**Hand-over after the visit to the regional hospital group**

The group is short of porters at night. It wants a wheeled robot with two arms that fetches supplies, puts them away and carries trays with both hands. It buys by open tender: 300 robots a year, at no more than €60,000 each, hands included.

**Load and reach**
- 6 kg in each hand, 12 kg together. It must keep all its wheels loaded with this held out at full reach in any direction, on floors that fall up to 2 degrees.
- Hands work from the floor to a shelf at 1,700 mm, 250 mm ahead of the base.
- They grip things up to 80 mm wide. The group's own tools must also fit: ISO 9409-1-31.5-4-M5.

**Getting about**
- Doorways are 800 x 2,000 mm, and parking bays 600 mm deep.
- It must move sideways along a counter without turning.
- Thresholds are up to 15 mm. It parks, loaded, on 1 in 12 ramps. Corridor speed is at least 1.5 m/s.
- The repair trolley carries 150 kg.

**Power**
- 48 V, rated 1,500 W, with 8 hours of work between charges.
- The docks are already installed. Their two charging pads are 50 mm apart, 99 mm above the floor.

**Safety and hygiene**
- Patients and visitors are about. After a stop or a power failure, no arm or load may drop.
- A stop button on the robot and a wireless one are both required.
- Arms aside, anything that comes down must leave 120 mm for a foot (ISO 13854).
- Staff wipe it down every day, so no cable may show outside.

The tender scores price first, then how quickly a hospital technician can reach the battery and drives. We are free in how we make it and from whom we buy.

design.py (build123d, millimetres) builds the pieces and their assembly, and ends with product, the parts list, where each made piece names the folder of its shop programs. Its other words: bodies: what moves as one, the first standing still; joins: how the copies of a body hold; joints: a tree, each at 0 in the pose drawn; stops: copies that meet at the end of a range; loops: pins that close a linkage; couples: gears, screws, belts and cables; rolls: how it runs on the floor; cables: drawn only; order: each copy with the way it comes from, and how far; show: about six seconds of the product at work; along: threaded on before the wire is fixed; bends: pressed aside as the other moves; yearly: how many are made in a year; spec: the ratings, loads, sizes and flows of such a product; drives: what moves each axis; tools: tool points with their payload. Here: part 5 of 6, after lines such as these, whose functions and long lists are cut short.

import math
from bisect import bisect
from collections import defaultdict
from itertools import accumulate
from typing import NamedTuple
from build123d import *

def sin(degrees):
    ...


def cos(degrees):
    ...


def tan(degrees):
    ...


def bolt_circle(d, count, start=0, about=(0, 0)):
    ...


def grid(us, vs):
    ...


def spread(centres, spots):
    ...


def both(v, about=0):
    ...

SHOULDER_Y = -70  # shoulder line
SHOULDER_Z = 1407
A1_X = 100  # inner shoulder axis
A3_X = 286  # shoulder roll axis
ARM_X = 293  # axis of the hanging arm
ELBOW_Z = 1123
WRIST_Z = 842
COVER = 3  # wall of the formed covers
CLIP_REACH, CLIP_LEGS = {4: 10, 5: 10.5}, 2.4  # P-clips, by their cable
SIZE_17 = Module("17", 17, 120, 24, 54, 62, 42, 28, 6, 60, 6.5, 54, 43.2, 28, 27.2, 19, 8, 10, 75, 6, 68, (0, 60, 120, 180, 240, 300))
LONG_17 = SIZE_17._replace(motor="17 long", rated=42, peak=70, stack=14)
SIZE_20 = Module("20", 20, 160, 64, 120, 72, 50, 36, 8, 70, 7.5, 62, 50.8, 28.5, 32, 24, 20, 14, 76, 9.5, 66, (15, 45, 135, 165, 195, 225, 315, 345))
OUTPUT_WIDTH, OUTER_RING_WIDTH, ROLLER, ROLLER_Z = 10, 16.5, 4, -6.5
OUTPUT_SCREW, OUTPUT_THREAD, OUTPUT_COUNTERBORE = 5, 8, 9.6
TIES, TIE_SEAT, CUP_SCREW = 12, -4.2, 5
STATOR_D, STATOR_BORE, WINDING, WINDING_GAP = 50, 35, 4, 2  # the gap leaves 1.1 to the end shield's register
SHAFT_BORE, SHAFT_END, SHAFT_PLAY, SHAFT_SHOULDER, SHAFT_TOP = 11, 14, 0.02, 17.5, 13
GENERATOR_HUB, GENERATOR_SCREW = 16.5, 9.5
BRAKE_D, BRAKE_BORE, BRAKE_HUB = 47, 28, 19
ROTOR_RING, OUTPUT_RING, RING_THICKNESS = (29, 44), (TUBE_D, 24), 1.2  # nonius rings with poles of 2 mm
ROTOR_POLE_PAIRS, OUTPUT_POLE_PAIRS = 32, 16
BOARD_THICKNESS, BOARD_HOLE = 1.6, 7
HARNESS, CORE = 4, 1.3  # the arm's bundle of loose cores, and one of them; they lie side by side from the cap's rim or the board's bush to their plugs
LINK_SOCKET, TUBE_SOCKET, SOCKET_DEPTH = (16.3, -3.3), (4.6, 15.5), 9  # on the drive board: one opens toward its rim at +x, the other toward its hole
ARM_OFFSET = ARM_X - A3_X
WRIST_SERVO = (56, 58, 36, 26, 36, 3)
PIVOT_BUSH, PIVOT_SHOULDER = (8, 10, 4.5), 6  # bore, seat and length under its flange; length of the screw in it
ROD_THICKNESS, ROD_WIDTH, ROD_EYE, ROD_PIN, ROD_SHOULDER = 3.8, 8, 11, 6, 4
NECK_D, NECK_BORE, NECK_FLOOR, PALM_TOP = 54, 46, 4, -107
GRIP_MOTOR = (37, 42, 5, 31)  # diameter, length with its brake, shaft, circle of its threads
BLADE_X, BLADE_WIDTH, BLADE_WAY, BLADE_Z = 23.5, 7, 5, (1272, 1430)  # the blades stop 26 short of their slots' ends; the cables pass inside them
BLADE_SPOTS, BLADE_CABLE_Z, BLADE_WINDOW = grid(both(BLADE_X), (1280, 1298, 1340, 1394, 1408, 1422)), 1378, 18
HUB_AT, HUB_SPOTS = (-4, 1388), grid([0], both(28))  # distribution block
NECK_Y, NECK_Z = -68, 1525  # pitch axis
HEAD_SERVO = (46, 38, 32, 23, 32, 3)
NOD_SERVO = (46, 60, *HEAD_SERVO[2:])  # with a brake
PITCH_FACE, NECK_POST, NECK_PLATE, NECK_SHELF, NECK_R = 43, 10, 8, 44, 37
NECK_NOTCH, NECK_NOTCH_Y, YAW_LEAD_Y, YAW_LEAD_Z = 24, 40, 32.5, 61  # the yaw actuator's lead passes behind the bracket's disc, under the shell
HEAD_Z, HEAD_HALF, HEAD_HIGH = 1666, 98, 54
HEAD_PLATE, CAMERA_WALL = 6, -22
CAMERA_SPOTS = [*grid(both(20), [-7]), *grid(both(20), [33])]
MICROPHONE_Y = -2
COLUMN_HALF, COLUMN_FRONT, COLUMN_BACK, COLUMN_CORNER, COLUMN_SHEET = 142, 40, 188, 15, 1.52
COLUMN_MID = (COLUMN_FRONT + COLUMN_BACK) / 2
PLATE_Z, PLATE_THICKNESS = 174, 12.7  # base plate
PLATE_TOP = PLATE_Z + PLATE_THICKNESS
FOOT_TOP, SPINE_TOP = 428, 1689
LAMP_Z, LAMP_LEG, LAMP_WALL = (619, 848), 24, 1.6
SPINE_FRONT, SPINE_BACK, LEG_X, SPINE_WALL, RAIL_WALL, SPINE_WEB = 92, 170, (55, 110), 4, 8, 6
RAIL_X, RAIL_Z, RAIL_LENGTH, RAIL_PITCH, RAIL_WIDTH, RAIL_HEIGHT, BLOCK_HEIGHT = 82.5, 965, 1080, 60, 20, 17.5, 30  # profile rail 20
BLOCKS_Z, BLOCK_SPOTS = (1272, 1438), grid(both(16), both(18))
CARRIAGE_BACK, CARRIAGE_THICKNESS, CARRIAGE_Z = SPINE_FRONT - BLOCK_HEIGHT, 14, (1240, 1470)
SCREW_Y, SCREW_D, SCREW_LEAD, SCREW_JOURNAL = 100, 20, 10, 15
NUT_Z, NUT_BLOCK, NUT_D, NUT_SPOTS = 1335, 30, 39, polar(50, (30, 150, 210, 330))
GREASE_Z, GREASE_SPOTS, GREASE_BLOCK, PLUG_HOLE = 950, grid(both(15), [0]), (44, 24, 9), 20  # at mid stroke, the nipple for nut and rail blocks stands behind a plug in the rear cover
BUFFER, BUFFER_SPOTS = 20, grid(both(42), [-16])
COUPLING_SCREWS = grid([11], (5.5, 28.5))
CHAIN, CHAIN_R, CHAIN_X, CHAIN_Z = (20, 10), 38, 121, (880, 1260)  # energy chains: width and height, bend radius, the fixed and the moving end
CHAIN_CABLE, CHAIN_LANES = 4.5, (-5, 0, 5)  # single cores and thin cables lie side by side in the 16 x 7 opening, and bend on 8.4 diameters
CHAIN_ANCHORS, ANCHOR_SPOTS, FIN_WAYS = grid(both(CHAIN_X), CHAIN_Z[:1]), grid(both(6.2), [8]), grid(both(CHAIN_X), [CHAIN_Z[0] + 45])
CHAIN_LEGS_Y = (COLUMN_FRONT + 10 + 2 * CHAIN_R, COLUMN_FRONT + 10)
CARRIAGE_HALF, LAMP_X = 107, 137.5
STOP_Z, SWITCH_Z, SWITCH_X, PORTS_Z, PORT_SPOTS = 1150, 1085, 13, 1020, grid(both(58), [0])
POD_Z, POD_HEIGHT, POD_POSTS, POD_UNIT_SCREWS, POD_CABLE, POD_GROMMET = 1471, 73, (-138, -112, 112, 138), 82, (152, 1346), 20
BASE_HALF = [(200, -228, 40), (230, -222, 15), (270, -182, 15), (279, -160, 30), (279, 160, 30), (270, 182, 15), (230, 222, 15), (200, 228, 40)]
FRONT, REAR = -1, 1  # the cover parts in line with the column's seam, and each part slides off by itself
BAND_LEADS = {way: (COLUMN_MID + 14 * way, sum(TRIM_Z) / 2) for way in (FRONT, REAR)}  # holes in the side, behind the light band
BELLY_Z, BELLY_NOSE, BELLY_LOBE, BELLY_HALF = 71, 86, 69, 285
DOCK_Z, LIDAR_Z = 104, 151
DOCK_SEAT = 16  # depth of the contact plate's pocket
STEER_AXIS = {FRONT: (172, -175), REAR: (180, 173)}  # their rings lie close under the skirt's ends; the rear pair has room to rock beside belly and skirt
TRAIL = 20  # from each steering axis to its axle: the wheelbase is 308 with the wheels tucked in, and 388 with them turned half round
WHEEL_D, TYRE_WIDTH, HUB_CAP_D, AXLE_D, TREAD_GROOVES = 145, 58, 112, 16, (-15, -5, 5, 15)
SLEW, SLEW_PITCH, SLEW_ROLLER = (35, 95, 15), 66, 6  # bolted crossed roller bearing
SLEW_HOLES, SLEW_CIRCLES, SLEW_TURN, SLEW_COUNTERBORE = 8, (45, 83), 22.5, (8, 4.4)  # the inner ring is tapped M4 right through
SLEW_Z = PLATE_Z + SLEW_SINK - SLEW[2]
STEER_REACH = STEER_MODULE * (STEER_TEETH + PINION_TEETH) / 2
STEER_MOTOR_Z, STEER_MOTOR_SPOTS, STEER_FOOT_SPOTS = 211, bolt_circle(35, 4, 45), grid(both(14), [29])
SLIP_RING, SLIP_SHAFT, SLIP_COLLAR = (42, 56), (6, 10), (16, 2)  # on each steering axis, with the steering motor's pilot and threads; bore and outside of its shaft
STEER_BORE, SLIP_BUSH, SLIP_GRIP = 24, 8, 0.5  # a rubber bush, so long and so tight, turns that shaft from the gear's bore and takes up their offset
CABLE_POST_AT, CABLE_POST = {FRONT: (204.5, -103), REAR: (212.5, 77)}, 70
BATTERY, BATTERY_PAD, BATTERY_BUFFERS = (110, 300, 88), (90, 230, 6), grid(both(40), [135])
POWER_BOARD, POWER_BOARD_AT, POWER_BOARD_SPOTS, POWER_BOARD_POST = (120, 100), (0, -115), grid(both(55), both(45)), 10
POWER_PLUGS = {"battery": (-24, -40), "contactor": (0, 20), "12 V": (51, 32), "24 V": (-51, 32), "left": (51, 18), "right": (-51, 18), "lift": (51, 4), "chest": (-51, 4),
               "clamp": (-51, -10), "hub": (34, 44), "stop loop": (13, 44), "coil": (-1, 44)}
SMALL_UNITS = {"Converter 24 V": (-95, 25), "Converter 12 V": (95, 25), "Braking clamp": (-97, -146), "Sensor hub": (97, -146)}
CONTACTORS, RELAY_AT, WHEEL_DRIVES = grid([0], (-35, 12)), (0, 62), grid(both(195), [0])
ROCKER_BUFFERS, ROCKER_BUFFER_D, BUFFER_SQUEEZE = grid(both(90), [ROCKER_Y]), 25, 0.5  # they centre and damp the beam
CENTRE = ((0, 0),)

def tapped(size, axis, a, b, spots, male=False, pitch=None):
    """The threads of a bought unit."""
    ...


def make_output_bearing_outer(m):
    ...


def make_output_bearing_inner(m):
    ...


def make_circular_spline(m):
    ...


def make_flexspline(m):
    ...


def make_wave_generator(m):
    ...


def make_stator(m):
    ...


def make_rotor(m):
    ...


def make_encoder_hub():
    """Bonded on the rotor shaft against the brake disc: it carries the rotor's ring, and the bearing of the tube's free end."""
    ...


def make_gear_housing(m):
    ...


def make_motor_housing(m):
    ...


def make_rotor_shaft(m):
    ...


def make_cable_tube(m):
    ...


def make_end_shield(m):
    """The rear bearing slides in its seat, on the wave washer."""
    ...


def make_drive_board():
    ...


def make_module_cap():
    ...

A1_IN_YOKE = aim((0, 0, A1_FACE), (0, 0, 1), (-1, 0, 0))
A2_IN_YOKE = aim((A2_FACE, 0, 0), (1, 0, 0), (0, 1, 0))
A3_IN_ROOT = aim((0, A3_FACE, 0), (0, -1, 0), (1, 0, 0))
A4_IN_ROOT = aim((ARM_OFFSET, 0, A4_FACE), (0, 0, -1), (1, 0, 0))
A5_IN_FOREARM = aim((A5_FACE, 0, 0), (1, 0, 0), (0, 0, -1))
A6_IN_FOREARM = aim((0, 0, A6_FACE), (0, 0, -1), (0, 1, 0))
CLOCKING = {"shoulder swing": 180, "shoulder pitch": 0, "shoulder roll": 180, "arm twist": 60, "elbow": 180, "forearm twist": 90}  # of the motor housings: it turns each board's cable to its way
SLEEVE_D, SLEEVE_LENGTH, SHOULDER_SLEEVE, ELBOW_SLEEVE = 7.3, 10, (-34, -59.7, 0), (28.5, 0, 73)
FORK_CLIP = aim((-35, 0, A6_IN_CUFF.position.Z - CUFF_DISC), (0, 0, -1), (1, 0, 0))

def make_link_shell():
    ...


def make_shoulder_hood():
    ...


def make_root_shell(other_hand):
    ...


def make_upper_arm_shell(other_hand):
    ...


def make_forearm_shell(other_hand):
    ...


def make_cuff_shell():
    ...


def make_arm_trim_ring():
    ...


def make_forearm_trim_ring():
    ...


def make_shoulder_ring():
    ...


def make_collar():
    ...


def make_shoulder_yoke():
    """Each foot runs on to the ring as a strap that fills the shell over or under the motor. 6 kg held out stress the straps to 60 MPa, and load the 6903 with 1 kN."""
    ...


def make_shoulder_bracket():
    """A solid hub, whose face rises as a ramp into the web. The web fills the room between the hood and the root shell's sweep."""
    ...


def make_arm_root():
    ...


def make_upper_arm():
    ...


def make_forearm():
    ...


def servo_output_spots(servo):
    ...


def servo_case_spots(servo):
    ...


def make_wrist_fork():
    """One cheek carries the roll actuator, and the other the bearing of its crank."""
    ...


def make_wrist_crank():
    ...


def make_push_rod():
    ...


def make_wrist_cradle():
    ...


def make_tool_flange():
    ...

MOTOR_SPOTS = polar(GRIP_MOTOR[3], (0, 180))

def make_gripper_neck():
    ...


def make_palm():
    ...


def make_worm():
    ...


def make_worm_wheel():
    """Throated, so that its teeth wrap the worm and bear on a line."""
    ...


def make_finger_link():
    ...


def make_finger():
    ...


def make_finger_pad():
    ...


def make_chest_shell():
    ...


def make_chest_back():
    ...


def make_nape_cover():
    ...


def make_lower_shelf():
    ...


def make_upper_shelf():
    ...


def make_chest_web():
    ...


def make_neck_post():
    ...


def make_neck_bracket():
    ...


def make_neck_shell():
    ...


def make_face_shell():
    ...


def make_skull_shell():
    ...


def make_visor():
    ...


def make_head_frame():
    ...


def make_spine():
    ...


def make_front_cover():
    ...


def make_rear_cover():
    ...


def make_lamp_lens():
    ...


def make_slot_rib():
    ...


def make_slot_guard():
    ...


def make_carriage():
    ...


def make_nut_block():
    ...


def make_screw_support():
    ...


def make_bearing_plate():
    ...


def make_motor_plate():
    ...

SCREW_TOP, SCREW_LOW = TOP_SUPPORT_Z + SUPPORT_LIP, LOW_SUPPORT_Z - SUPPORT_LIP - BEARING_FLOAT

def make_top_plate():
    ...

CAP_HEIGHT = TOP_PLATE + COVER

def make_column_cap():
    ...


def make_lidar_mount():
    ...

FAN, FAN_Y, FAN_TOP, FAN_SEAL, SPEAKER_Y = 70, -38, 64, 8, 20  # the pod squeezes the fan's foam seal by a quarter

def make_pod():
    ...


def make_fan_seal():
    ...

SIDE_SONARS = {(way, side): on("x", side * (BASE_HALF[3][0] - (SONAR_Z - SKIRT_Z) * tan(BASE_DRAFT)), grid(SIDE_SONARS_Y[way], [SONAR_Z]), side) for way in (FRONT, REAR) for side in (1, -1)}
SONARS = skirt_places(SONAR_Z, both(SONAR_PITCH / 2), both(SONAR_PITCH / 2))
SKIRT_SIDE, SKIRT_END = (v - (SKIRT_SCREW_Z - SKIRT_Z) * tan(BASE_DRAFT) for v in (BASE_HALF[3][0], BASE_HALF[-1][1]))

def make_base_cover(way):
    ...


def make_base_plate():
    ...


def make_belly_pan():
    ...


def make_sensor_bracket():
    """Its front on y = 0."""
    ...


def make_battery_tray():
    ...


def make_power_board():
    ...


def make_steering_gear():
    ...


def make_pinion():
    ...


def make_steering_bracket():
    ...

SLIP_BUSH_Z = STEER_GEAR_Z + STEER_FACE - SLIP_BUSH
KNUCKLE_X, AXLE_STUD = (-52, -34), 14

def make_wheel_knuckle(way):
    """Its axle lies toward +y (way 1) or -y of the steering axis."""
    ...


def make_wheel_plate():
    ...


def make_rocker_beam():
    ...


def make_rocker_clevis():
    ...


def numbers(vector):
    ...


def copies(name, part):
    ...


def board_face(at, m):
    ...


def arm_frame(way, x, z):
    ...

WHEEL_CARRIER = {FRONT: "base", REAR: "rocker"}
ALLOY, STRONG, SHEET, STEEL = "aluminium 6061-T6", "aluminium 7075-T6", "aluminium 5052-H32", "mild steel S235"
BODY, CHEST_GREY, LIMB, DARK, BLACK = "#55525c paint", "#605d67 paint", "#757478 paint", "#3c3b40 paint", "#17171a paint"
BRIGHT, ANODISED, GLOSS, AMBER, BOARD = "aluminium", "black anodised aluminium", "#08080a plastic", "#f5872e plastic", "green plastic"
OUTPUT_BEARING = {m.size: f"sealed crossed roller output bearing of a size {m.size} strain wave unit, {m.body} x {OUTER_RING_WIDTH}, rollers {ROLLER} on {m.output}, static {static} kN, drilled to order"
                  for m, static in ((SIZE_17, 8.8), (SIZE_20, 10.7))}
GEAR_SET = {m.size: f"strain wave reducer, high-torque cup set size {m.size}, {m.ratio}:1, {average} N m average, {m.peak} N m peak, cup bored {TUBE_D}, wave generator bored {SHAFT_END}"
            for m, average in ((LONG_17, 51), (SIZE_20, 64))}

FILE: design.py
MOTOR = {m.motor: f"frameless motor {STATOR_D} x {m.stack}, 48 V, {rated} N m rated, {peak} N m at {amps} A peak"
         for m, rated, peak, amps in ((SIZE_17, 0.3, 0.7, 6), (LONG_17, 0.5, 0.9, 8), (SIZE_20, 0.7, 1.2, 8))}
BRAKE = {m.size: f"spring-applied brake {BRAKE_D} x {m.brake}, 24 V 5 W to lift and 1.2 W to hold, {torque} N m" for m, torque in ((SIZE_17, 0.5), (SIZE_20, 0.8))}
WRIST_ACTUATOR = "strain wave servo actuator 56, high-torque size 14, 100:1, 48 V 80 W, 14 N m rated, 36 N m peak, with drive, STO input, brake and two encoders"
NOD_ACTUATOR = "planetary servo actuator 46, 36:1, 48 V 30 W with drive, STO input, spring brake and two encoders"
NECK_ACTUATOR = "planetary servo actuator 46, 36:1, 48 V 30 W with drive, STO input, two encoders and CAN terminator"
GRIP_GEAR_MOTOR = "flat servo gear motor 37, 25:1, 48 V 20 W 0.7 N m with drive, STO input, spring brake of 0.05 N m, encoder and CAN terminator"
LIFT_SERVO = "servo motor 60, 48 V 400 W 1.27 N m with drive, torque limit, STO input, brake, absolute encoder and CAN terminator"
STEERING_SERVO = "planetary servo gear motor 42, 20:1, 48 V 60 W 2.2 N m with drive and absolute encoder"
HUB_MOTOR, BRAKED_HUB_MOTOR = "hub servo motor 145 with tyre and encoder, 48 V 200 W", "hub servo motor 145 with tyre, encoder and spring brake of 6 N m, 48 V 200 W"
ENERGY_CHAIN, RESET_BUTTON = f"energy chain {CHAIN[0]} x {CHAIN[1]}, R{CHAIN_R}, 0.55 m, with its two end brackets", "momentary metal push button 16 with nut, 3 A"
GUIDE, BALL_SCREW = "profile rail 20 x 1080 with two blocks", "ball screw 20 x 10 with nut, ends machined"
SLEWING_RING, STOP_BUTTON = "bolted crossed roller bearing 35 x 95 x 15, static 22.3 kN", "emergency stop 22, two break contacts 60 V 3 A"
SLIP_RING_UNIT = f"slip ring {SLIP_RING[0]} x {SLIP_RING[1]} on ball bearings, 3 ways of 20 A and 12 gold ways of 2 A, 240 V, friction 0.05 N m, leads with keyed plugs"
THRUST_BEARING, MAIN_SWITCH = "thrust ball bearing F5-10M, 5 x 10 x 4", "latching metal push button 16 with nut, 3 A"


def made(material, finish):
    return {"material": material, "finish": finish}


def bought(name, finish, grams, threads=()):
    return {"bought": name, "finish": finish, "grams": grams, **({"threads": threads} if threads else {})}


def post(d, length, stud):
    threads = tapped(d, "z", 0, -stud, CENTRE, True) + tapped(d, "z", length, length - min(length - 2, 2.5 * d), CENTRE)
    return bought(f"hexagon standoff M{d} x {length}, male and female", "zinc steel", round(0.02 * d * d * length, 1), threads)


def output_threads(m):
    return tapped(OUTPUT_SCREW, "z", 0, -OUTPUT_THREAD, m.output_spots) + tapped(CUP_SCREW, "z", -OUTPUT_WIDTH, 7.5 - OUTPUT_WIDTH, m.cup_spots)


def generator_threads(m):
    return [thread for axis in "xy" for thread in tapped(3, axis, 11, SHAFT_END / 2, [(0, m.back + GENERATOR_SCREW)])]


def case_threads(unit):
    return tapped(3, "z", -unit[1], 7 - unit[1], servo_case_spots(unit))


AXLE_THREAD = tapped(12, "z", KNUCKLE_X[0] - AXLE_STUD, KNUCKLE_X[0] + 1, CENTRE, True)
PIECES = {
    "Base plate": made(STEEL, BLACK),
    "Base front cover": made("ABS", BODY),
    "Base rear cover": made("ABS", BODY),
    "Belly pan": made("ABS", DARK),
    "Sensor bracket": made(ALLOY, "#9a9a9e paint"),
    "Battery tray": made(SHEET, BRIGHT),
    "Power board": made("FR4", BOARD),
    "Wheel knuckle A": made(ALLOY, ANODISED),
    "Wheel knuckle B": made(ALLOY, ANODISED),
    "Steering gear": made("steel C45", "blackened steel"),
    "Pinion": made("steel C45", "blackened steel"),
    "Steering bracket": made(ALLOY, BRIGHT),
    "Rocker beam": made(ALLOY, BRIGHT),
    "Rocker clevis": made(ALLOY, BRIGHT),
    "Wheel plate": made(STEEL, BLACK),
    "Spine": made("aluminium 6063-T6", ANODISED),
    "Front cover": made(SHEET, BODY),
    "Rear cover": made(SHEET, BODY),
    "Slot rib": made(ALLOY, ANODISED),
    "Slot guard": made(SHEET, ANODISED),
    "Lamp lens": made("PC", AMBER),
    "Carriage": made(ALLOY, ANODISED),
    "Nut block": made(ALLOY, BRIGHT),
    "Screw support": made(ALLOY, BRIGHT),
    "Bearing plate": made(STEEL, "blackened steel"),
    "Motor plate": made(ALLOY, BRIGHT),
    "Top plate": made(ALLOY, BRIGHT),
    "Column cap": made("ABS", BODY),
    "Lidar mount": made(ALLOY, ANODISED),
    "Pod": made("ABS", BODY),
    "Fan seal": made("foam", "black rubber"),
    "Chest shell": made("ABS", CHEST_GREY),
    "Chest back": made(ALLOY, ANODISED),
    "Nape cover": made("ABS", CHEST_GREY),
    "Lower shelf": made(ALLOY, ANODISED),
    "Upper shelf": made(ALLOY, ANODISED),
    "Chest web": made(ALLOY, ANODISED),
    "Neck post": made(ALLOY, ANODISED),
    "Neck bracket": made(ALLOY, ANODISED),
    "Neck shell": made("ABS", LIMB),
    "Collar": made(ALLOY, DARK),
    "Head frame": made(ALLOY, ANODISED),
    "Face shell": made("ABS", LIMB),
    "Skull shell": made("ABS", LIMB),
    "Visor": made("acrylic", GLOSS),
    "Shoulder yoke": made(STRONG, ANODISED),
    "Link shell": made("ABS", DARK),
    "Shoulder bracket": made(STRONG, ANODISED),
    "Shoulder ring": made(ALLOY, DARK),
    "Shoulder hood": made("ABS", LIMB),
    "Arm root": made(ALLOY, ANODISED),
    "Root shell A": made("ABS", LIMB),
    "Root shell B": made("ABS", LIMB),
    "Arm trim ring": made(ALLOY, BRIGHT),
    "Upper arm": made(STRONG, ANODISED),
    "Upper arm shell A": made("ABS", LIMB),
    "Upper arm shell B": made("ABS", LIMB),
    "Forearm": made(ALLOY, ANODISED),
    "Forearm shell A": made("ABS", LIMB),
    "Forearm shell B": made("ABS", LIMB),
    "Forearm trim ring": made(ALLOY, LIMB),
    "Wrist fork": made(STRONG, ANODISED),
    "Cuff shell": made("ABS", LIMB),
    "Wrist crank": made(STRONG, BRIGHT),
    "Push rod": made("phosphor bronze", "bronze"),
    "Wrist cradle": made(STRONG, BRIGHT),
    "Tool flange": made(ALLOY, BRIGHT),
    "Gripper neck": made(ALLOY, BRIGHT),
    "Palm": made(ALLOY, DARK),
    "Worm": made("steel C45", "steel"),
    "Finger link": made(STEEL, "blackened steel"),
    "Finger": made(ALLOY, DARK),
    "Finger pad": made("rubber NBR", "black rubber"),
    "Gear housing 17": made(ALLOY, ANODISED),
    "Gear housing 20": made(ALLOY, ANODISED),
    "Motor housing 17": made(ALLOY, ANODISED),
    "Motor housing 17 long": made(ALLOY, ANODISED),
    "Motor housing 20": made(ALLOY, ANODISED),
    "Rotor shaft 17": made("steel C45", "steel"),
    "Rotor shaft 17 long": made("steel C45", "steel"),
    "Rotor shaft 20": made("steel C45", "steel"),
    "Cable tube 17": made("stainless steel 304", "stainless steel"),
    "Cable tube 17 long": made("stainless steel 304", "stainless steel"),
    "Cable tube 20": made("stainless steel 304", "stainless steel"),
    "End shield": made(ALLOY, ANODISED),
    "End shield 20": made(ALLOY, ANODISED),
    "Encoder hub": made(ALLOY, BRIGHT),
    "Module cap": made(ALLOY, ANODISED),
    "Drive board": made("FR4", BOARD),
    "Output bearing 17 outer ring": bought(OUTPUT_BEARING[17], "blackened steel", 80),
    "Output bearing 17 inner ring": bought(OUTPUT_BEARING[17], "steel", 115, output_threads(SIZE_17)),
    "Circular spline 17": bought(GEAR_SET[17], "steel", 65),
    "Flexspline 17": bought(GEAR_SET[17], "steel", 32),
    "Wave generator 17": bought(GEAR_SET[17], "steel", 50, generator_threads(SIZE_17)),
    "Stator 17": bought(MOTOR["17"], "copper", 85),
    "Rotor 17": bought(MOTOR["17"], "steel", 30),
    "Stator 17 long": bought(MOTOR["17 long"], "copper", 125),
    "Rotor 17 long": bought(MOTOR["17 long"], "steel", 42),
    "Output bearing 20 outer ring": bought(OUTPUT_BEARING[20], "blackened steel", 105),
    "Output bearing 20 inner ring": bought(OUTPUT_BEARING[20], "steel", 165, output_threads(SIZE_20)),
    "Circular spline 20": bought(GEAR_SET[20], "steel", 100),
    "Flexspline 20": bought(GEAR_SET[20], "steel", 50),
    "Wave generator 20": bought(GEAR_SET[20], "steel", 80, generator_threads(SIZE_20)),
    "Stator 20": bought(MOTOR["20"], "copper", 165),
    "Rotor 20": bought(MOTOR["20"], "steel", 56),
    "Brake": bought(BRAKE[17], "steel", 70),
    "Brake disc": bought(BRAKE[17], "steel", 12),
    "Brake 20": bought(BRAKE[20], "steel", 105),
    "Brake disc 20": bought(BRAKE[20], "steel", 16),
    "Rotor encoder ring": bought(f"axial magnetic nonius ring {ROTOR_RING[1]} x {ROTOR_RING[0]} for iC-MU200, {ROTOR_POLE_PAIRS} pole pairs", "blackened steel", 6),
    "Output encoder ring": bought(f"axial magnetic nonius ring {OUTPUT_RING[1]} x {OUTPUT_RING[0]} for iC-MU200, {OUTPUT_POLE_PAIRS} pole pairs", "blackened steel", 3),
    "Shaft seal": {**bought("rotary shaft seal 10 x 14 x 3, NBR", "black rubber", 0.4), "material": "rubber"},
    "Wave washer": {**bought("wave spring washer for bearing 6802, 23.6 x 20.6 x 0.25, 30 N", "steel", 0.2), "material": "spring steel", "flexible": True},
    "Bearing 6700 outer ring": bought("ball bearing 6700, 10 x 15 x 3", "steel", 0.9),
    "Bearing 6700 inner ring": bought("ball bearing 6700, 10 x 15 x 3", "steel", 0.5),
    "Bearing 6802 outer ring": bought("sealed ball bearing 6802-2RS, 15 x 24 x 5", "steel", 4.5),
    "Bearing 6802 inner ring": bought("sealed ball bearing 6802-2RS, 15 x 24 x 5", "steel", 2.7),
    "Bearing 6903 outer ring": {"bought": "BEARING 6903"},
    "Bearing 6903 inner ring": {"bought": "BEARING 6903"},
    "Bearing 62202 outer ring": bought("sealed ball bearing 62202", "steel", 38),
    "Bearing 62202 inner ring": bought("sealed ball bearing 62202", "steel", 16),
    "Bearing 3202 outer ring": bought("double-row angular contact bearing 3202", "steel", 50),
    "Bearing 3202 inner ring": bought("double-row angular contact bearing 3202", "steel", 21),
    "Wrist actuator case": bought(WRIST_ACTUATOR, BLACK, 410, case_threads(WRIST_SERVO)),
    "Wrist actuator output": bought(WRIST_ACTUATOR, "steel", 70, tapped(3, "z", 0, -7, servo_output_spots(WRIST_SERVO))),
    "Neck actuator case": bought(NECK_ACTUATOR, BLACK, 200, case_threads(HEAD_SERVO)),
    "Neck actuator output": bought(NECK_ACTUATOR, "steel", 50, tapped(3, "z", 0, -7, servo_output_spots(HEAD_SERVO))),
    "Nod actuator case": bought(NOD_ACTUATOR, BLACK, 290, case_threads(NOD_SERVO)),
    "Nod actuator output": bought(NOD_ACTUATOR, "steel", 50, tapped(3, "z", 0, -7, servo_output_spots(NOD_SERVO))),
    "Pivot bush": bought("flanged plain bush 8 x 10 x 5.5", "bronze", 2),
    "Shoulder screw 8, thread lock": bought("low-head shoulder screw 8 x 6, M5", "steel", 5, tapped(5, "z", -PIVOT_SHOULDER, -PIVOT_SHOULDER - 5, CENTRE, True)),

    "Shoulder screw 6, thread lock": bought("low-head shoulder screw 6 x 4, M4", "steel", 2, tapped(4, "z", -ROD_SHOULDER, -ROD_SHOULDER - 5, CENTRE, True)),
    "Grip motor": bought(GRIP_GEAR_MOTOR, BLACK, 170, tapped(3, "z", 0, 6, MOTOR_SPOTS)),
    "Grip motor shaft": bought(GRIP_GEAR_MOTOR, "steel", 8),
    "Worm wheel": bought("throated worm wheel, module 1, 31 teeth, 8 wide, bronze CuSn12, for a worm of 12 with one start, bored and reamed to order", "bronze", 50),
    "Worm bush": bought("wrapped plain bush 5 x 7 x 5", "bronze", 1),
    "Thrust bearing seat washer": bought(THRUST_BEARING, "steel", 0.5),
    "Thrust bearing shaft washer": bought(THRUST_BEARING, "steel", 0.6),
    "Cable bush 16": bought("slit rubber cable bush 16 x 11 x 5", "black rubber", 0.8),
    "Cable bush 10": bought("rubber cable bush 10 x 6 x 5", "black rubber", 0.3),
    "Grommet": {**bought("rubber grommet for a 20 mm hole, 20 x 16, 1.5 mm panel", "black rubber", 1), "material": "rubber", "flexible": True},
    "Cable clip 4": bought("nylon P-clip 4 mm, 10 wide, M4", "black plastic", 0.5),
    "Cable clip 5": bought("nylon P-clip 5 mm, 10 wide, M4", "black plastic", 0.6),
    "Board bush": {**bought("slit rubber strain relief bush for a 7 mm hole, bore 4", "black rubber", 0.1), "material": "rubber"},
    "Cable sleeve": {**bought("slit rubber cable sleeve 7.3 x 4 x 10", "black rubber", 0.4), "material": "rubber"},
    "Cable pad": {**bought("self-adhesive rubber strip 3 x 1, 18 long", "black rubber", 0.1), "material": "rubber"},
    "Stereo camera": bought("stereo camera module, 70 base, USB 5 V 2 W", GLOSS, 110, tapped(3, "z", 0, 7, CAMERA_SPOTS[:2])),
    "Depth camera": bought("depth camera module, USB 5 V 3 W", GLOSS, 60, tapped(3, "z", 0, 7, CAMERA_SPOTS[2:])),
    "Microphone array": bought("six-microphone array, USB 5 V 0.5 W", BLACK, 15),
    "Distribution block": bought("plug distribution block 48 V 25 A with fuses of 10, 10 and 3 A, three of 1 A for the stop line, and a 12 V 2 W USB 3 hub with three terminated CAN lines", BLACK, 60, tapped(3, "z", 0, 7.5, HUB_SPOTS)),
    "Rail": bought(GUIDE, "steel", 2390),
    "Rail block": bought(GUIDE, "steel", 300, tapped(5, "z", BLOCK_HEIGHT, BLOCK_HEIGHT - 6.5, BLOCK_SPOTS)),
    "Ball screw": bought(BALL_SCREW, "steel", 2050, tapped(15, "z", SCREW_TOP + 28, SCREW_TOP + 15, CENTRE, True, 1)),
    "Ball nut": bought(BALL_SCREW, "steel", 380),
    "Grease distributor": bought("grease distributor with nipple and five metered outlets for 3 mm line", BRIGHT, 35),
    "Hole plug": {**bought("hole plug 20 mm, flat head 24, panel 0.8 to 3.2", "black plastic", 1.3), "material": "pa66"},
    "Chain anchor": bought(ENERGY_CHAIN, "black plastic", 3),
    "Chain tow": bought(ENERGY_CHAIN, "black plastic", 5),
    "Lock nut": bought("self-locking bearing nut M15x1", "steel", 20, tapped(15, "z", 0, 8, CENTRE, pitch=1)),
    "Coupling": bought("clamping disc coupling 32 x 34, bores 12 and 14", BRIGHT, 55, tapped(3, "y", 0.75, 11, COUPLING_SCREWS)),
    "Lift motor": bought(LIFT_SERVO, BLACK, 1850),
    "Lift motor shaft": bought(LIFT_SERVO, "steel", 90),
    "Buffer": bought("rubber buffer 20 x 20, stud M6", "black rubber", 14, tapped(6, "z", 0, -18, CENTRE, True)),
    "Brush strip": {**bought("self-adhesive flat brush strip 18 x 1.6, nylon bristles", "black plastic", 16), "material": "pa66", "flexible": True},
    "Lamp strip": bought("self-adhesive amber LED strip 5 wide, 12 V 2 W", "white plastic", 6),
    "Light band front": bought("self-adhesive silicone LED band 11 x 2, 1.2 m, 12 V 5 W", AMBER, 34),
    "Light band rear": bought("self-adhesive silicone LED band 11 x 2, 0.7 m, 12 V 3 W", AMBER, 21),
    "Stop button": bought(STOP_BUTTON, "yellow plastic", 15, tapped(22, "z", -13, 0, CENTRE, True, 1.5)),
    "Stop button head": bought(STOP_BUTTON, "red plastic", 15),
    "Stop button nut": bought(STOP_BUTTON, "black plastic", 2, tapped(22, "z", 0, 5, CENTRE, pitch=1.5)),
    "Stop contacts": bought(STOP_BUTTON, "black plastic", 25),
    "Main switch": bought(MAIN_SWITCH, "stainless steel", 14, tapped(16, "z", -15, 0, CENTRE, True, 1)),
    "Main switch nut": bought(MAIN_SWITCH, "stainless steel", 2, tapped(16, "z", 0, 3, CENTRE, pitch=1)),
    "Reset button": bought(RESET_BUTTON, "stainless steel", 14, tapped(16, "z", -15, 0, CENTRE, True, 1)),
    "Reset button nut": bought(RESET_BUTTON, "stainless steel", 2, tapped(16, "z", 0, 3, CENTRE, pitch=1)),
    "Port panel": bought("panel with HDMI, USB, RJ45 and two fused 24 V sockets", "black plastic", 70, tapped(4, "z", 0, -9, PORT_SPOTS)),
    "Top lidar": bought("3D lidar, 12 V 6.5 W", BRIGHT, 230, tapped(3, "z", 0, 7, grid(both(18), both(18)))),
    "Computer": bought("275 TOPS computer with ducted heat sink and 70 mm fan, 5 L/s at 20 Pa, 12 V 60 W", BLACK, 750),
    "Radio stop receiver": bought("two-channel radio stop receiver with Wi-Fi router and sounder output, 12 V 8 W", BLACK, 320),
    "Speaker": bought("speaker 40, 4 ohm 3 W", "black plastic", 14),
    "Pod post": post(4, POD_HEIGHT - COVER, 8),
    "Belly post": post(4, PLATE_Z - BELLY_Z - COVER, 8),
    "Board post": post(3, POWER_BOARD_POST, 6),
    "Cable post": post(4, CABLE_POST, 8),
    "Battery": bought("lithium battery 48 V 18 Ah in a case, with protection board, thermistor, 40 A fuse, switch input and a charge port behind a diode", "blue plastic", 5200),
    "Battery pad": {**bought("self-adhesive foam pad 90 x 230 x 6", "black rubber", 15), "material": "foam"},
    "Contactor": bought("DC contactor 48 V 100 A with mirror contact, coil 48 V 3 W", "black plastic", 210),
    "Safety relay": bought("two-channel safety relay 12 V 2 W with monitored reset, four instant contacts and two delayed by 2 s", "yellow plastic", 170),
    "Converter 24 V": bought("DC converter 48 V to 24 V 10 A", BRIGHT, 240),
    "Converter 12 V": bought("DC converter 48 V to 12 V 12 A", BRIGHT, 240),
    "Braking clamp": bought("shunt regulator with braking resistor, 56 V, 50 W, 800 W peak", BRIGHT, 220),
    "Sensor hub": bought("Ethernet switch and I/O unit with tilt sensor, three terminated CAN lines and fused 12 V outlets, 12 V 4 W", BLACK, 150),
    "Wheel drive": bought("two-axis hub servo drive 48 V 2 x 15 A with quick-stop input and CAN terminator", BLACK, 400),
    "Sonar": bought("ultrasonic sensor 16, 70 degree beam, 0.03 to 3 m, 12 V 0.2 W", "black plastic", 6),
    "Lidar": bought("2D lidar, 12 V 1.5 W", GLOSS, 45, tapped(3, "z", 0, 7, grid(both(13), [0]))),
    "Dock contacts": bought("charging contact plate 60 V 10 A", DARK, 70, tapped(3, "z", 0, 6, grid(both(30), [0]))),
    "Slewing ring outer": bought(SLEWING_RING, "blackened steel", 371),
    "Slewing ring inner": bought(SLEWING_RING, "blackened steel", 249, tapped(4, "z", SLEW[2], 0, bolt_circle(SLEW_CIRCLES[0], SLEW_HOLES))),
    "Steering motor": bought(STEERING_SERVO, BLACK, 560, tapped(3, "z", 0, 8, STEER_MOTOR_SPOTS)),
    "Steering motor shaft": bought(STEERING_SERVO, "steel", 17),
    "Slip ring stator": bought(SLIP_RING_UNIT, ANODISED, 152, tapped(3, "z", 0, 8, STEER_MOTOR_SPOTS)),
    "Slip ring rotor": bought(SLIP_RING_UNIT, "steel", 18),
    "Slip ring bush": {**bought(f"rubber coupling bush {STEER_BORE + SLIP_GRIP} x {SLIP_SHAFT[1] - SLIP_GRIP} x {SLIP_BUSH}, NBR 80 Shore A", "black rubber", 4), "material": "rubber"},
    "Rocker bush": bought("flanged composite bush 16 x 18 x 12, flange 24", "steel", 6.3),
    "Rocker buffer": bought(f"rubber buffer {ROCKER_BUFFER_D} x {BUFFER}, stud M6, 55 Shore A, 130 N/mm", "black rubber", 21, tapped(6, "z", 0, -18, CENTRE, True)),
    "Rocker pin": bought("ground parallel pin 16 h8 x 50, steel, ISO 2338", "steel", 78),
    "Key": bought("parallel key DIN 6885 B 2 x 2 x 16", "steel", 0.5),
    "Hub motor stator": bought(HUB_MOTOR, "steel", 1700, AXLE_THREAD),
    "Hub motor rotor": bought(HUB_MOTOR, DARK, 1300),
    "Tyre": bought(HUB_MOTOR, "#55555a plastic", 350),
    "Rear hub motor stator": bought(BRAKED_HUB_MOTOR, "steel", 2000, AXLE_THREAD),
    "Rear hub motor rotor": bought(BRAKED_HUB_MOTOR, DARK, 1300),
    "Rear tyre": bought(BRAKED_HUB_MOTOR, "#55555a plastic", 350),
    "Axle nut": bought("serrated flange nut M12, class 8, DIN 6923", "zinc steel", 22, tapped(12, "z", 0, 12, CENTRE)),
    "Dowel 3x8": {"bought": "ISO2338 3x8"},
    "Dowel 4x14": bought("hardened dowel pin 4 m6 x 14, steel, ISO 8734", "steel", 1.4),
    "Dowel 4x36": bought("hardened dowel pin 4 m6 x 36, steel, ISO 8734", "steel", 3.5),
    "Dowel 5x8": {"bought": "ISO2338 5x8"},
}
for piece, entry in PIECES.items():
    if "bought" not in entry:
        entry["folder"] = piece.lower().replace(" ", "_")


# ---------------------------------------------------------------- Cables
def run(body, frame, *points):
    return [(body, (frame * Pos(*p)).position) for p in points]


def cable(d, *runs, bend=None):
    """A cable through corners, each rounded to the bend, or to three and a half diameters, where there is room."""
    corners = [c for stretch in runs for c in stretch]
    legs = [b[1] - a[1] for a, b in zip(corners, corners[1:])]
    wanted = [0, *((bend or 3.5 * d) * tan(before.get_angle(after) / 2) for before, after in zip(legs, legs[1:])), 0]
    shares = [min(1, (leg.length - 0.3) / (a + b + 1e-6)) for leg, a, b in zip(legs, wanted, wanted[1:])]
    through = [(*corners[0], legs[0])]
    for k, ((body, p), before, after) in enumerate(zip(corners[1:], legs, legs[1:])):
        back = wanted[k + 1] * min(shares[k:k + 2])
        through += [(body, p - before.normalized() * back, before), (body, p + after.normalized() * back, after)] if back > 0.5 else [(body, p, before)]
    through.append((*corners[-1], legs[-1]))
    return {"d": d, "finish": "black rubber", "through": [[body, [round(v, 2) for v in p], numbers(way.normalized())] for body, p, way in through]}


def arm_cables(side, way):
    yoke, shoulder, root, upper, forearm, cuff, cradle, hand = (f"{side} {part}" for part in ("yoke", "shoulder", "arm root", "upper arm", "forearm", "cuff", "cradle", "hand"))
    inner, top, elbow, wrist = arm_frame(way, A1_X, SHOULDER_Z), arm_frame(way, A3_X, SHOULDER_Z), arm_frame(way, ARM_X, ELBOW_Z), arm_frame(way, ARM_X, WRIST_Z)
    modules = (("carriage", inner * A1_IN_YOKE, SIZE_17), (yoke, inner * A2_IN_YOKE, SIZE_20), (root, top * A3_IN_ROOT, SIZE_20), (root, top * A4_IN_ROOT, LONG_17),
               (forearm, elbow * A5_IN_FOREARM, LONG_17), (forearm, elbow * A6_IN_FOREARM, SIZE_17))
    boards = [(body, board_face(at * Rot(0, 0, turn), m)) for (body, at, m), turn in zip(modules, CLOCKING.values())]
    bush = [run(*board, (0, 0, -1)) for board in boards]
    rim = [[(31, 0, 0.7), (33, 0, 0.7)], *[[(34.5, 0, 0.7), (34.5, 0, z)] for z in (5.5, -4.1, 5.5)], [(31, 0, 0.7), (33, 0, 0.7)], [(34.5, 0, 0.7), (34.5, 0, 5.5)]]
    port = [run(*board, ends[-1]) for board, ends in zip(boards, rim)]
    harness = lambda *runs: cable(HARNESS, *runs, bend=3 * HARNESS + 0.1)
    x, (_, groove, _), (u, _, v), under = 40 * way, SHOULDER_SLEEVE, ELBOW_SLEEVE, FORK_CLIP.position.Z - (HARNESS + CLIP_LEGS) / 2
    clip, level = FORK_CLIP.position.X + CLIP_REACH[HARNESS], port[0][0][1].Z
    feed = [(17, -10, 1359), (x, -10, 1359)] if way > 0 else [(11, -24, 1359), (11, -60, 1359), (x, -60, 1359), (x, -10, 1345)]
    return [
        *[cable(CORE, run(*board, (0, 0, -1.6), (0, 0, 5), (3.2, 7.5, 1.2), (TUBE_SOCKET[0], TUBE_SOCKET[1] - SOCKET_DEPTH / 2, 1.2)), bend=4) for board in boards],
        *[cable(CORE, run(*board, (LINK_SOCKET[0] + SOCKET_DEPTH / 2, 0, 0.7), *ends), bend=4) for board, ends in zip(boards, rim)],
        harness(run("carriage", Pos(), *feed, (x, -10, level), (x, SHOULDER_Y, level)), port[0]),
        harness(bush[0], run(yoke, inner, (0, 0, -31), (-26, 0, -25), (-16, -34.5, 0)), port[1]),
        harness(bush[1], run(shoulder, top, (-58, 0, 0), (-51.5, -27, 0), (-48, groove, 0), (-22, groove, 0), (0, groove - 1, 0)), bush[2]),
        harness(port[2], run(root, top, (34.5, 30, 0), (22, 30, -32), (ARM_OFFSET - 17.25, 29.9, -48)), port[3]),
        harness(bush[3], run(upper, elbow, (0, 0, 100), (u - 8 * sin(35), 0, v + 8 * cos(35)), (46, 0, v - (46 - u) / tan(35)), (47.3, 0, 0)), bush[4]),
        harness(port[4], run(forearm, elbow, (-49.3, 0, -37.5), (-34.5, 0, -58)), port[5]),
        harness(bush[5], run(cuff, Pos(wrist.position), (0, 0, under), (0, 27, under), (clip, 27, under), (clip, -20, under), (clip - 1, -20, 89))),
        cable(3, run(cuff, wrist, (-27, 18, 82), (-33, 6, 82), (-33, -22, 82), (-33, -22, 60), (-33, 0, 60), (-32, 0, 46)),  # a loop in the cuff pays out as the wrist rolls
              run(cradle, wrist, (-32, 0, 26), (-34, 0, 0), (-22, 0, 0))),
        cable(3, run(cradle, wrist, (10, 0, 0)), run(hand, wrist, (39, 0, 0), (39, 0, -40), (0, 0, -40), (0, 0, PALM_TOP + GRIP_MOTOR[1]))),
    ]


def fixed(*points):
    return run("base", Pos(), *points)


HARNESS_Z = PLATE_TOP + 48


def plug(name):
    x, y = spread([POWER_BOARD_AT], [POWER_PLUGS[name]])[0]
    return fixed((x, y, PLATE_TOP + POWER_BOARD_POST + BOARD_THICKNESS), (x, y, HARNESS_Z))


def terminal(unit, dx, dy, rise=0):
    x, y = spread([SMALL_UNITS[unit]], [(dx, dy)])[0]
    return fixed((x, y, PLATE_TOP + 28), (x, y, HARNESS_Z + rise))


def hub_port(k, rise=0):
    return terminal("Sensor hub", 12 * (k % 3 - 1), 28 - 14 * (k // 3), rise)


def relay_port(k, rise=0):
    x, y = RELAY_AT[0] + 12 * (k - 2.5), RELAY_AT[1] - 10
    return fixed((x, y, PLATE_TOP + 28), (x, y, HARNESS_Z + rise))


def base_cables():
    high, side_x, (first, second) = HARNESS_Z, BATTERY[0] / 2, (y for _, y in CONTACTORS)
    behind = lambda sonar, up, far: run("base", SONARS[sonar], (0, up, -14), (0, up, -far))
    cables = [cable(8, fixed((-side_x, -125, 150), (-80, -125, 150), (-80, -76, 150), (-102, -46, 150), (-102, -46, high + 20), (-40, -140, high + 45)), plug("battery")[::-1]),
              cable(7, plug("contactor"), fixed((0, -90, high + 45), (0, first - 10, high + 45), (0, first - 10, PLATE_TOP + 58))),
              cable(7, fixed((0, first + 10, PLATE_TOP + 58), (0, first + 10, high + 45), (0, second + 5, high + 45), (0, second + 5, PLATE_TOP + 58))),
              *[cable(3, plug("coil"), fixed((-34 - k, -66, high + 5), (-34 - k, y, high), (-22, y, high))) for k, y in ((0, first), (4, second))],
              *[cable(2.5, relay_port(3 - k, 5), fixed((34 + 4 * k, 40, high + 5), (34 + 4 * k, y, high), (22, y, high))) for k, y in enumerate((second, first))],
              cable(4, plug("stop loop"), fixed((44, -55, high + 12), (44, 30, high + 12)), relay_port(4, 12)[::-1]),
              cable(4, hub_port(12, 20), fixed((55, -60, high + 20)), relay_port(5, 20)[::-1]),
              cable(4, fixed((0, BASE_HALF[0][1] + DOCK_SEAT, DOCK_Z), (0, -160, DOCK_Z), (-71, -160, DOCK_Z), (-71, -116, DOCK_Z), (-side_x, -116, DOCK_Z))),
              cable(5, plug("clamp"), terminal("Braking clamp", 0, 20)[::-1]), cable(4, plug("hub"), hub_port(0)[::-1]),
              cable(5, plug("24 V"), terminal("Converter 24 V", 0, -25, 10)[::-1]), cable(5, plug("12 V"), terminal("Converter 12 V", 0, -25, 10)[::-1]),
              cable(5, terminal("Converter 12 V", 14, -25), hub_port(2)[::-1]),
              cable(3, behind(1, 3, 38), hub_port(9)[::-1]), *[cable(2.5, behind(k, -3, 30), behind(k + 1, -3, 30)[::-1]) for k in (0, 2, 4)]]
    for way, side in ((1, "left"), (-1, "right")):
        lead, flank = BAND_LEADS[way], [run("base", place, (0, 0, -14), (0, 0, -32)) for end in (FRONT, REAR) for place in SIDE_SONARS[end, way]]
        cables += [cable(3, hub_port(3 if way < 0 else 14, 16), fixed((way * 140, -92, high + 16), (way * 236, -92, high)), flank[0][::-1]),
                   *[cable(2.5, a, b[::-1]) for a, b in zip(flank, flank[1:])]]
        cables += [cable(6, plug(side), fixed((way * 120, -70, high), (way * 140, -20, PLATE_TOP + 18), (way * 160, -20, PLATE_TOP + 18))),
                   cable(3, hub_port(11 if way > 0 else 10, 8), fixed((way * 140, -203, 232), (way * 185, -203, 226)), behind(3 if way > 0 else 4, 3, 32)[::-1]),
                   cable(3, fixed((-SKIRT_SIDE + 1, *lead), (-245, *lead), (-240, 15 + 5 * way, 278), (-60, -92 + 3 * way, 282)), hub_port(4 if way > 0 else 7, 42)[::-1]),
                   cable(3, fixed((way * 37, RELAY_AT[1] + 14, PLATE_TOP + 18), (way * 60, 80, PLATE_TOP + 18), (way * 140, 80, PLATE_TOP + 18), (way * 140, 20, PLATE_TOP + 18), (way * 160, 20, PLATE_TOP + 18))),
                   cable(4, fixed((0, way * 180, LIDAR_Z), (0, way * 160, LIDAR_Z), (70, way * 160, 155), (70, way * 100, 158), (102, -46 + 6 * way, 158), (102, -46 + 6 * way, high)), hub_port(4 + way, 10)[::-1])]
        for y, end in ((FRONT, "front"), (REAR, "rear")):
            steer, (wx, wy), x, z = f"{end} {side} steering", STEER_AXIS[y], way * (CABLE_POST_AT[y][0] + CLIP_REACH[5]), PLATE_TOP + CABLE_POST + (5 + CLIP_LEGS) / 2
            wheel = Pos(way * wx, wy, 0) * Rot(0, 0, 90 - 90 * way)
            cables += [cable(5, fixed((x, y * 40, PLATE_TOP + 33), (x, y * 40, z), (x, CABLE_POST_AT[y][1], z)), run(WHEEL_CARRIER[y], Pos(), (x, wy, z), (way * (wx + SLIP_RING[0] / 2), wy, z))),
                       cable(5, run(steer, wheel, (0, 0, SLIP_BUSH_Z), (0, 0, SLIP_BUSH_Z - 3), (6, 0, SLEW_Z - 6), (-78, 0, SLEW_Z - 6), *[(u, -way * y * TRAIL, WHEEL_D / 2) for u in (-82, KNUCKLE_X[0] - AXLE_STUD)])),
                       cable(5, fixed((way * wx, y * 40, PLATE_TOP + 33), (way * wx, y * 40, 268)), run(WHEEL_CARRIER[y], Pos(), (way * wx, wy - y * (STEER_REACH + 21), 268)))]
    return cables


def column_cables():
    high, (pod_y, pod_z), back = HARNESS_Z, POD_CABLE, (SPINE_BACK + COLUMN_BACK) / 2 - 1

    def riser(x, y, z):
        """Up the channel of the spine, through the screw supports."""
        return fixed((x, 70, high + 35), (x, y, high + 35), (x, y, z))

    def into_pod(way, dy):
        """Out through the grommet, and up into the pod."""
        return fixed((way * 120, pod_y + dy, pod_z), (way * 165, pod_y + dy, pod_z), (way * 165, pod_y + dy - 14, POD_Z - 75))

    def behind_fin(way, z):
        return fixed((way * 125, 40, z), (way * 145, 92, z), (way * 145, pod_y - 4, z), (way * 135, pod_y, 310), (way * 135, pod_y, 1100), (way * 120, pod_y, 1200))

    cables = [cable(7, plug("lift"), fixed((45, -75, high + 35), (14, 45, high + 45)), riser(-14.5, 141, 1500), fixed((-14.5, 156, 1580), (-14.5, SCREW_Y + 30, 1580))),
              cable(2.5, fixed((-30, RELAY_AT[1] + 8, PLATE_TOP + 28), (-30, RELAY_AT[1] + 8, high + 28), (13.5, 110, high + 28), (13.5, 146, high + 28), (13.5, 146, 1540), (7, 146, 1580), (7, SCREW_Y + 30, 1580))),
              cable(5, relay_port(1, 25), riser(19, 149, STOP_Z - 45), fixed((5, 150, STOP_Z - 32), (5, 150, STOP_Z - 19))),
              cable(3, fixed((-5, 146, STOP_Z - 19), (-5, 142, SWITCH_Z + 22), (SWITCH_X - 4, 142, SWITCH_Z), (SWITCH_X - 4, COLUMN_BACK - 33, SWITCH_Z))),
              cable(4, fixed((-9.8, 146, STOP_Z), (-24, 146, STOP_Z), (-20, back, STOP_Z), (-120, back, STOP_Z + 60), (-120, pod_y + 4.7, STOP_Z + 120)), into_pod(-1, 4.7)),
              cable(3, fixed((-BATTERY[0] / 2, -100, 135), (-68, -100, 135), (-92, -40, 160), (-92, -40, high + 20)), riser(-20, 145.5, SWITCH_Z), fixed((-SWITCH_X - 4, COLUMN_BACK - 33, SWITCH_Z))),
              cable(5, terminal("Converter 24 V", 0, 5, 35), riser(19, 141, PORTS_Z), fixed((17, COLUMN_BACK - 14, PORTS_Z))),
              cable(4, fixed((65, back + 2, PORTS_Z), (120, back + 2, PORTS_Z), (120, pod_y + 4.7, PORTS_Z + 90)), into_pod(1, 4.7)),
              cable(4, hub_port(1, 35), fixed((40, -20, high + 40)), riser(13.5, 140, 1660), fixed((0, 128, 1680), (0, 128, SPINE_TOP + CAP_HEIGHT + 7)))]
    (y, v), low, z = CHAIN_LEGS_Y, CHAIN_Z[0] - 40 - CHAIN_R, FIN_WAYS[0][1] + 2  # each chain hangs from the fin and rises to the carriage

    def in_chain(way, lane, start, end):
        x, level = way * (CHAIN_X + lane), BLADE_CABLE_Z + lane
        before = cable(CHAIN_CABLE, start, fixed((x, pod_y + 6, z), (x, y - 1.7, z), (x, y - 1.7, CHAIN_Z[0])))
        loop = cable(CHAIN_CABLE, fixed((x, y, CHAIN_Z[0]), (x, y, low), (x, v, low), (x, v, CHAIN_Z[1])), bend=CHAIN_R)
        after = cable(CHAIN_CABLE, run("carriage", Pos(), (x, v - 1, CHAIN_Z[1]), (x, v - 1, 1300), (x, CARRIAGE_BACK, level), (way * BLADE_X, CARRIAGE_BACK, level), (way * BLADE_X, 0, level), *end))
        return {**loop, "through": before["through"] + loop["through"][1:-1] + after["through"]}

    cables += [in_chain(1, 0, into_pod(1, -5)[::-1] + fixed((CHAIN_X, pod_y - 5, 1000)), [(40, -25, 1372), (40, -55, 1372), (11, -55, 1372), (11, -24, 1372)])]
    for lane, start in zip(CHAIN_LANES, (relay_port(0, 32), plug("chest"), plug("chest"))):  # the stop line, and the two cores of the 48 V feed
        up = fixed(*[(x, y, high + 42 + lane) for x, y in ((-125, 40), (-145, 92), (-145, pod_y + 6))], (-CHAIN_X - lane, pod_y + 6, 315))
        cables += [in_chain(-1, lane, start + up, [(-BLADE_X, -60, 1390 + lane), (11, -60, 1390 + lane), (11, -24, 1390 + lane)])]
    for way in (1, -1):
        x = way * CHAIN_X
        cables += [{**cable(CHAIN[1], fixed((x, y, CHAIN_Z[0] - 14), (x, y, low), (x, v, low)), run("carriage", Pos(), (x, v, CHAIN_Z[1] - 14)), bend=CHAIN_R), "finish": "black plastic"},
                   cable(5, hub_port(7 + way, 30), behind_fin(way, high + 30), into_pod(way, 0)),
                   cable(3, hub_port(13.5 + way / 2, 24), fixed((way * 128, 72, high + 24), (way * (LAMP_X - 0.5), 96, 285), (way * (LAMP_X - 0.5), 96, LAMP_Z[0] + 20))),
                   *[cable(1.5, fixed(*[(way * x, y, POD_Z + SPEAKER_Y + dz) for x, y in ((206.5, COLUMN_MID), (197, COLUMN_MID), (197, 155), (160, 162), (160, 152))])) for dz in both(2)]]
    return cables


def grease_lines():
    """From the distributor over the nut block to the four rail blocks, and to the nut's flange."""
    at, side = Pos(0, 0, NUT_Z), GREASE_BLOCK[0] / 2
    lines = [[(way * side, 130.5, z0), (way * 42, 130.5, z0), (way * 38, 112, z), (way * 21, 92, z), (way * 24, 68, z), (way * RAIL_X, 68, z), (way * RAIL_X, 68, end - NUT_Z)]
             for way in (1, -1) for z0, z, end in ((24, 45, BLOCKS_Z[1] - 38.75), (19, 40, BLOCKS_Z[0] + 38.75))]
    lines += [[(side, 130.5, 7), (46, 130.5, 7), (48, SCREW_Y, -5), (31, SCREW_Y, -5)]]
    return [{**cable(3, run("carriage", at, *line)), "finish": "white plastic"} for line in lines]


def head_cables():
    neck = Pos(0, NECK_Y, NECK_Z)
    rise = lambda dy: run("carriage", Pos(), (11, -4 + dy, 1423), (11, -9 + dy, 1436), (11, -40 + dy, 1436), (11, -50 + dy, 1418), (-52, -45 + dy, 1418), (-52, -40 + dy, 1480), (-56, NECK_Y + dy, NECK_Z))
    return [cable(3, run("carriage", Pos(), (-22, MICROPHONE_Y, 1469), (-44, MICROPHONE_Y - 2, 1474), (-46, -40, 1480), (-46, -40, 1440), (-30, -62, 1408), (11, -62, 1406), (11, -24, 1406))),
            cable(3.5, rise(-3), run("neck", neck, (-36, 0, 0), (PITCH_FACE - NOD_SERVO[1], 0, 0))),
            cable(3, run("neck", neck, (0, NOD_SERVO[0] / 2, 0), (0, YAW_LEAD_Y, 0), (0, YAW_LEAD_Y, YAW_LEAD_Z), (0, HEAD_SERVO[0] / 2, YAW_LEAD_Z))),
            cable(4, rise(3), run("neck", neck, (-33, 4, 6), (-32, 0, 31), (0, 0, 31), (0, 0, 70)), run("head", neck, (0, 0, 112), (0, 0, HEAD_Z - NECK_Z - 7), (0, CAMERA_WALL, HEAD_Z - NECK_Z - 7))),
            cable(3, run("head", neck, (0, CAMERA_WALL, HEAD_Z - NECK_Z - 3), (0, 0, HEAD_Z - NECK_Z - 3), (0, 0, HEAD_Z - NECK_Z + 31), (0, CAMERA_WALL, HEAD_Z - NECK_Z + 31)))]

# Rails: 48 V 40 A from the battery (18 Ah), which the main switch turns on, through the power board's main fuse. The dock contacts, at the front only, go to its charge port and are dead off the dock.
#   Two contactors in series switch the motor rail, 48 V 30 A, after a precharge. Each outlet has its fuse: chest 25 A, wheel drives 20 A, lift and braking clamp 15 A, converters 7.5 A.
# Stop: button and radio stop lie in both channels of the safety relay. Two of its instant contacts stop the wheel drives on a ramp. Two more, in series, open the 48 V stop line (1.5 A at most, fused 3 A),
#   which is wired to the lift's drive and, through the right chain, to every drive of arms and head. It alone feeds each drive board's gates and brake, and the bought drives' STO inputs:
#   with no software in the way the torque goes and the brakes close, and a shoulder at full speed stands within 13 degrees.
#   2 s later the delayed contacts drop both contactors, and the wheels' brakes close. It starts again only by the reset button, and only if both mirror contacts have closed.
#   Only the rear wheels have brakes, 2 x 6 N m: they hold on 6 degrees, give 1.2 m/s2 at most if the supply fails, and lose their grip before the robot can pitch forward.
# Arm joints: each has its drive board (motor 6 or 8 A peak, brake, two nonius heads). The harness is a bundle of loose FEP torsion cores, 4 across: 48 V on 4 x 0.5 mm2, CAN and the stop line on 3 x 0.08.
#   Each length is threaded through its tube, then pinned into its keyed, locking plugs. Board bush, cap's rim, sleeve or clip hold it at both ends of the stretch that twists, so no twist reaches a contact;
#   the cores lie 1.3 from the axis, and 170 degrees in 110 mm stretch them by 0.06 %.
#   The harness ends at the two wrist actuators and the grip motor, which have their own drives. Each arm has a 10 A fuse, and takes 8 A lifting 6 kg.
# Chest: the right chain brings 48 V (two single cores of 4 mm2) and the stop line to the distribution block; the left one brings USB 3 and 12 V straight from the computer, 1.6 m.
#   Cameras and microphones hang on the block's USB hub; each arm and the head's two actuators have a CAN line of their own, terminated at the block and at the last drive.
#   The head's pitch actuator passes 48 V, CAN and the stop line on to the yaw actuator.
# Base: three CAN lines run from the sensor hub over the power board, to the lift and to each wheel drive, and are terminated at both ends. The lift's drive releases its brake.
#   Hub motors: two on each wheel drive, each through a slip ring on its steering axis (phases of 15 A on the 20 A ways; encoder, thermistor, brake and screen on the 2 A ways), so no cable twists.
#   The motor's cable is plugged to the rotor's leads in the slewing ring's bore. The wheel drives pass 48 V and CAN on to the steering servos, by stubs of 0.15 m.
# 12 V 12 A, through the sensor hub's fused outlets: computer with its fan, radio stop, safety relay, three lidars, twelve sonars, and at 1 A each lamp strips and light bands;
#   each pod's unit drives its speaker. 24 V 10 A: the fused outlets of the port panel.
CABLES = [*base_cables(), *column_cables(), *grease_lines(), *head_cables(), *arm_cables("left", 1), *arm_cables("right", -1)]

if __name__ == "__main__":
    assembly = Compound(children=[
        *copies("Base plate", make_base_plate()),  # Base plate
        *copies("Base front cover", make_base_cover(FRONT)),  # Base front cover
        *copies("Base rear cover", make_base_cover(REAR)),  # Base rear cover
        *copies("Belly pan", make_belly_pan()),  # Belly pan
        *copies("Sensor bracket", make_sensor_bracket()),  # Sensor bracket
        *copies("Battery tray", make_battery_tray()),  # Battery tray
        *copies("Power board", make_power_board()),  # Power board
        *copies("Wheel knuckle A", make_wheel_knuckle(1)),  # Wheel knuckle A
        *copies("Wheel knuckle B", make_wheel_knuckle(-1)),  # Wheel knuckle B
        *copies("Steering gear", make_steering_gear()),  # Steering gear
        *copies("Pinion", make_pinion()),  # Pinion
        *copies("Steering bracket", make_steering_bracket()),  # Steering bracket
        *copies("Rocker beam", make_rocker_beam()),  # Rocker beam
        *copies("Rocker clevis", make_rocker_clevis()),  # Rocker clevis
        *copies("Wheel plate", make_wheel_plate()),  # Wheel plate
        *copies("Spine", make_spine()),  # Spine
        *copies("Front cover", make_front_cover()),  # Front cover
        *copies("Rear cover", make_rear_cover()),  # Rear cover
        *copies("Slot rib", make_slot_rib()),  # Slot rib
        *copies("Slot guard", make_slot_guard()),  # Slot guard
        *copies("Lamp lens", make_lamp_lens()),  # Lamp lens
        *copies("Carriage", make_carriage()),  # Carriage
        *copies("Nut block", make_nut_block()),  # Nut block
        *copies("Screw support", make_screw_support()),  # Screw support
        *copies("Bearing plate", make_bearing_plate()),  # Bearing plate
        *copies("Motor plate", make_motor_plate()),  # Motor plate
        *copies("Top plate", make_top_plate()),  # Top plate
        *copies("Column cap", make_column_cap()),  # Column cap
        *copies("Lidar mount", make_lidar_mount()),  # Lidar mount
        *copies("Pod", make_pod()),  # Pod
        *copies("Fan seal", make_fan_seal()),  # Fan seal
        *copies("Chest shell", make_chest_shell()),  # Chest shell
        *copies("Chest back", make_chest_back()),  # Chest back
        *copies("Nape cover", make_nape_cover()),  # Nape cover
        *copies("Lower shelf", make_lower_shelf()),  # Lower shelf
        *copies("Upper shelf", make_upper_shelf()),  # Upper shelf
        *copies("Chest web", make_chest_web()),  # Chest web
        *copies("Neck post", make_neck_post()),  # Neck post
        *copies("Neck bracket", make_neck_bracket()),  # Neck bracket
        *copies("Neck shell", make_neck_shell()),  # Neck shell
        *copies("Collar", make_collar()),  # Collar
        *copies("Head frame", make_head_frame()),  # Head frame
        *copies("Face shell", make_face_shell()),  # Face shell
        *copies("Skull shell", make_skull_shell()),  # Skull shell
        *copies("Visor", make_visor()),  # Visor
        *copies("Shoulder yoke", make_shoulder_yoke()),  # Shoulder yoke
        *copies("Link shell", make_link_shell()),  # Link shell
        *copies("Shoulder bracket", make_shoulder_bracket()),  # Shoulder bracket
        *copies("Shoulder ring", make_shoulder_ring()),  # Shoulder ring
        *copies("Shoulder hood", make_shoulder_hood()),  # Shoulder hood
        *copies("Arm root", make_arm_root()),  # Arm root
        *copies("Root shell A", make_root_shell(False)),  # Root shell A
        *copies("Root shell B", make_root_shell(True)),  # Root shell B
        *copies("Arm trim ring", make_arm_trim_ring()),  # Arm trim ring
        *copies("Upper arm", make_upper_arm()),  # Upper arm
        *copies("Upper arm shell A", make_upper_arm_shell(False)),  # Upper arm shell A
        *copies("Upper arm shell B", make_upper_arm_shell(True)),  # Upper arm shell B
        *copies("Forearm", make_forearm()),  # Forearm
        *copies("Forearm shell A", make_forearm_shell(False)),  # Forearm shell A
        *copies("Forearm shell B", make_forearm_shell(True)),  # Forearm shell B
        *copies("Forearm trim ring", make_forearm_trim_ring()),  # Forearm trim ring
        *copies("Wrist fork", make_wrist_fork()),  # Wrist fork
        *copies("Cuff shell", make_cuff_shell()),  # Cuff shell
        *copies("Wrist crank", make_wrist_crank()),  # Wrist crank
        *copies("Push rod", make_push_rod()),  # Push rod
        *copies("Wrist cradle", make_wrist_cradle()),  # Wrist cradle
        *copies("Tool flange", make_tool_flange()),  # Tool flange
        *copies("Gripper neck", make_gripper_neck()),  # Gripper neck
        *copies("Palm", make_palm()),  # Palm
        *copies("Worm", make_worm()),  # Worm
        *copies("Worm wheel", make_worm_wheel()),  # Worm wheel
        *copies("Finger link", make_finger_link()),  # Finger link
        *copies("Finger", make_finger()),  # Finger
        *copies("Finger pad", make_finger_pad()),  # Finger pad
        *copies("Gear housing 17", make_gear_housing(SIZE_17)),  # Gear housing 17
        *copies("Gear housing 20", make_gear_housing(SIZE_20)),  # Gear housing 20
        *copies("Motor housing 17", make_motor_housing(SIZE_17)),  # Motor housing 17
        *copies("Motor housing 17 long", make_motor_housing(LONG_17)),  # Motor housing 17 long
        *copies("Motor housing 20", make_motor_housing(SIZE_20)),  # Motor housing 20
        *copies("Rotor shaft 17", make_rotor_shaft(SIZE_17)),  # Rotor shaft 17
        *copies("Rotor shaft 17 long", make_rotor_shaft(LONG_17)),  # Rotor shaft 17 long
        *copies("Rotor shaft 20", make_rotor_shaft(SIZE_20)),  # Rotor shaft 20
        *copies("Cable tube 17", make_cable_tube(SIZE_17)),  # Cable tube 17
        *copies("Cable tube 17 long", make_cable_tube(LONG_17)),  # Cable tube 17 long
        *copies("Cable tube 20", make_cable_tube(SIZE_20)),  # Cable tube 20
        *copies("End shield", make_end_shield(SIZE_17)),  # End shield
        *copies("End shield 20", make_end_shield(SIZE_20)),  # End shield 20
        *copies("Encoder hub", make_encoder_hub()),  # Encoder hub
        *copies("Module cap", make_module_cap()),  # Module cap
        *copies("Drive board", make_drive_board()),  # Drive board
        *copies("Output bearing 17 outer ring", make_output_bearing_outer(SIZE_17)),  # Output bearing 17 outer ring
        *copies("Output bearing 17 inner ring", make_output_bearing_inner(SIZE_17)),  # Output bearing 17 inner ring
        *copies("Circular spline 17", make_circular_spline(SIZE_17)),  # Circular spline 17
        *copies("Flexspline 17", make_flexspline(SIZE_17)),  # Flexspline 17
        *copies("Wave generator 17", make_wave_generator(SIZE_17)),  # Wave generator 17
        *copies("Stator 17", make_stator(SIZE_17)),  # Stator 17
        *copies("Rotor 17", make_rotor(SIZE_17)),  # Rotor 17
        *copies("Stator 17 long", make_stator(LONG_17)),  # Stator 17 long
        *copies("Rotor 17 long", make_rotor(LONG_17)),  # Rotor 17 long
        *copies("Output bearing 20 outer ring", make_output_bearing_outer(SIZE_20)),  # Output bearing 20 outer ring
        *copies("Output bearing 20 inner ring", make_output_bearing_inner(SIZE_20)),  # Output bearing 20 inner ring
        *copies("Circular spline 20", make_circular_spline(SIZE_20)),  # Circular spline 20
        *copies("Flexspline 20", make_flexspline(SIZE_20)),  # Flexspline 20
        *copies("Wave generator 20", make_wave_generator(SIZE_20)),  # Wave generator 20
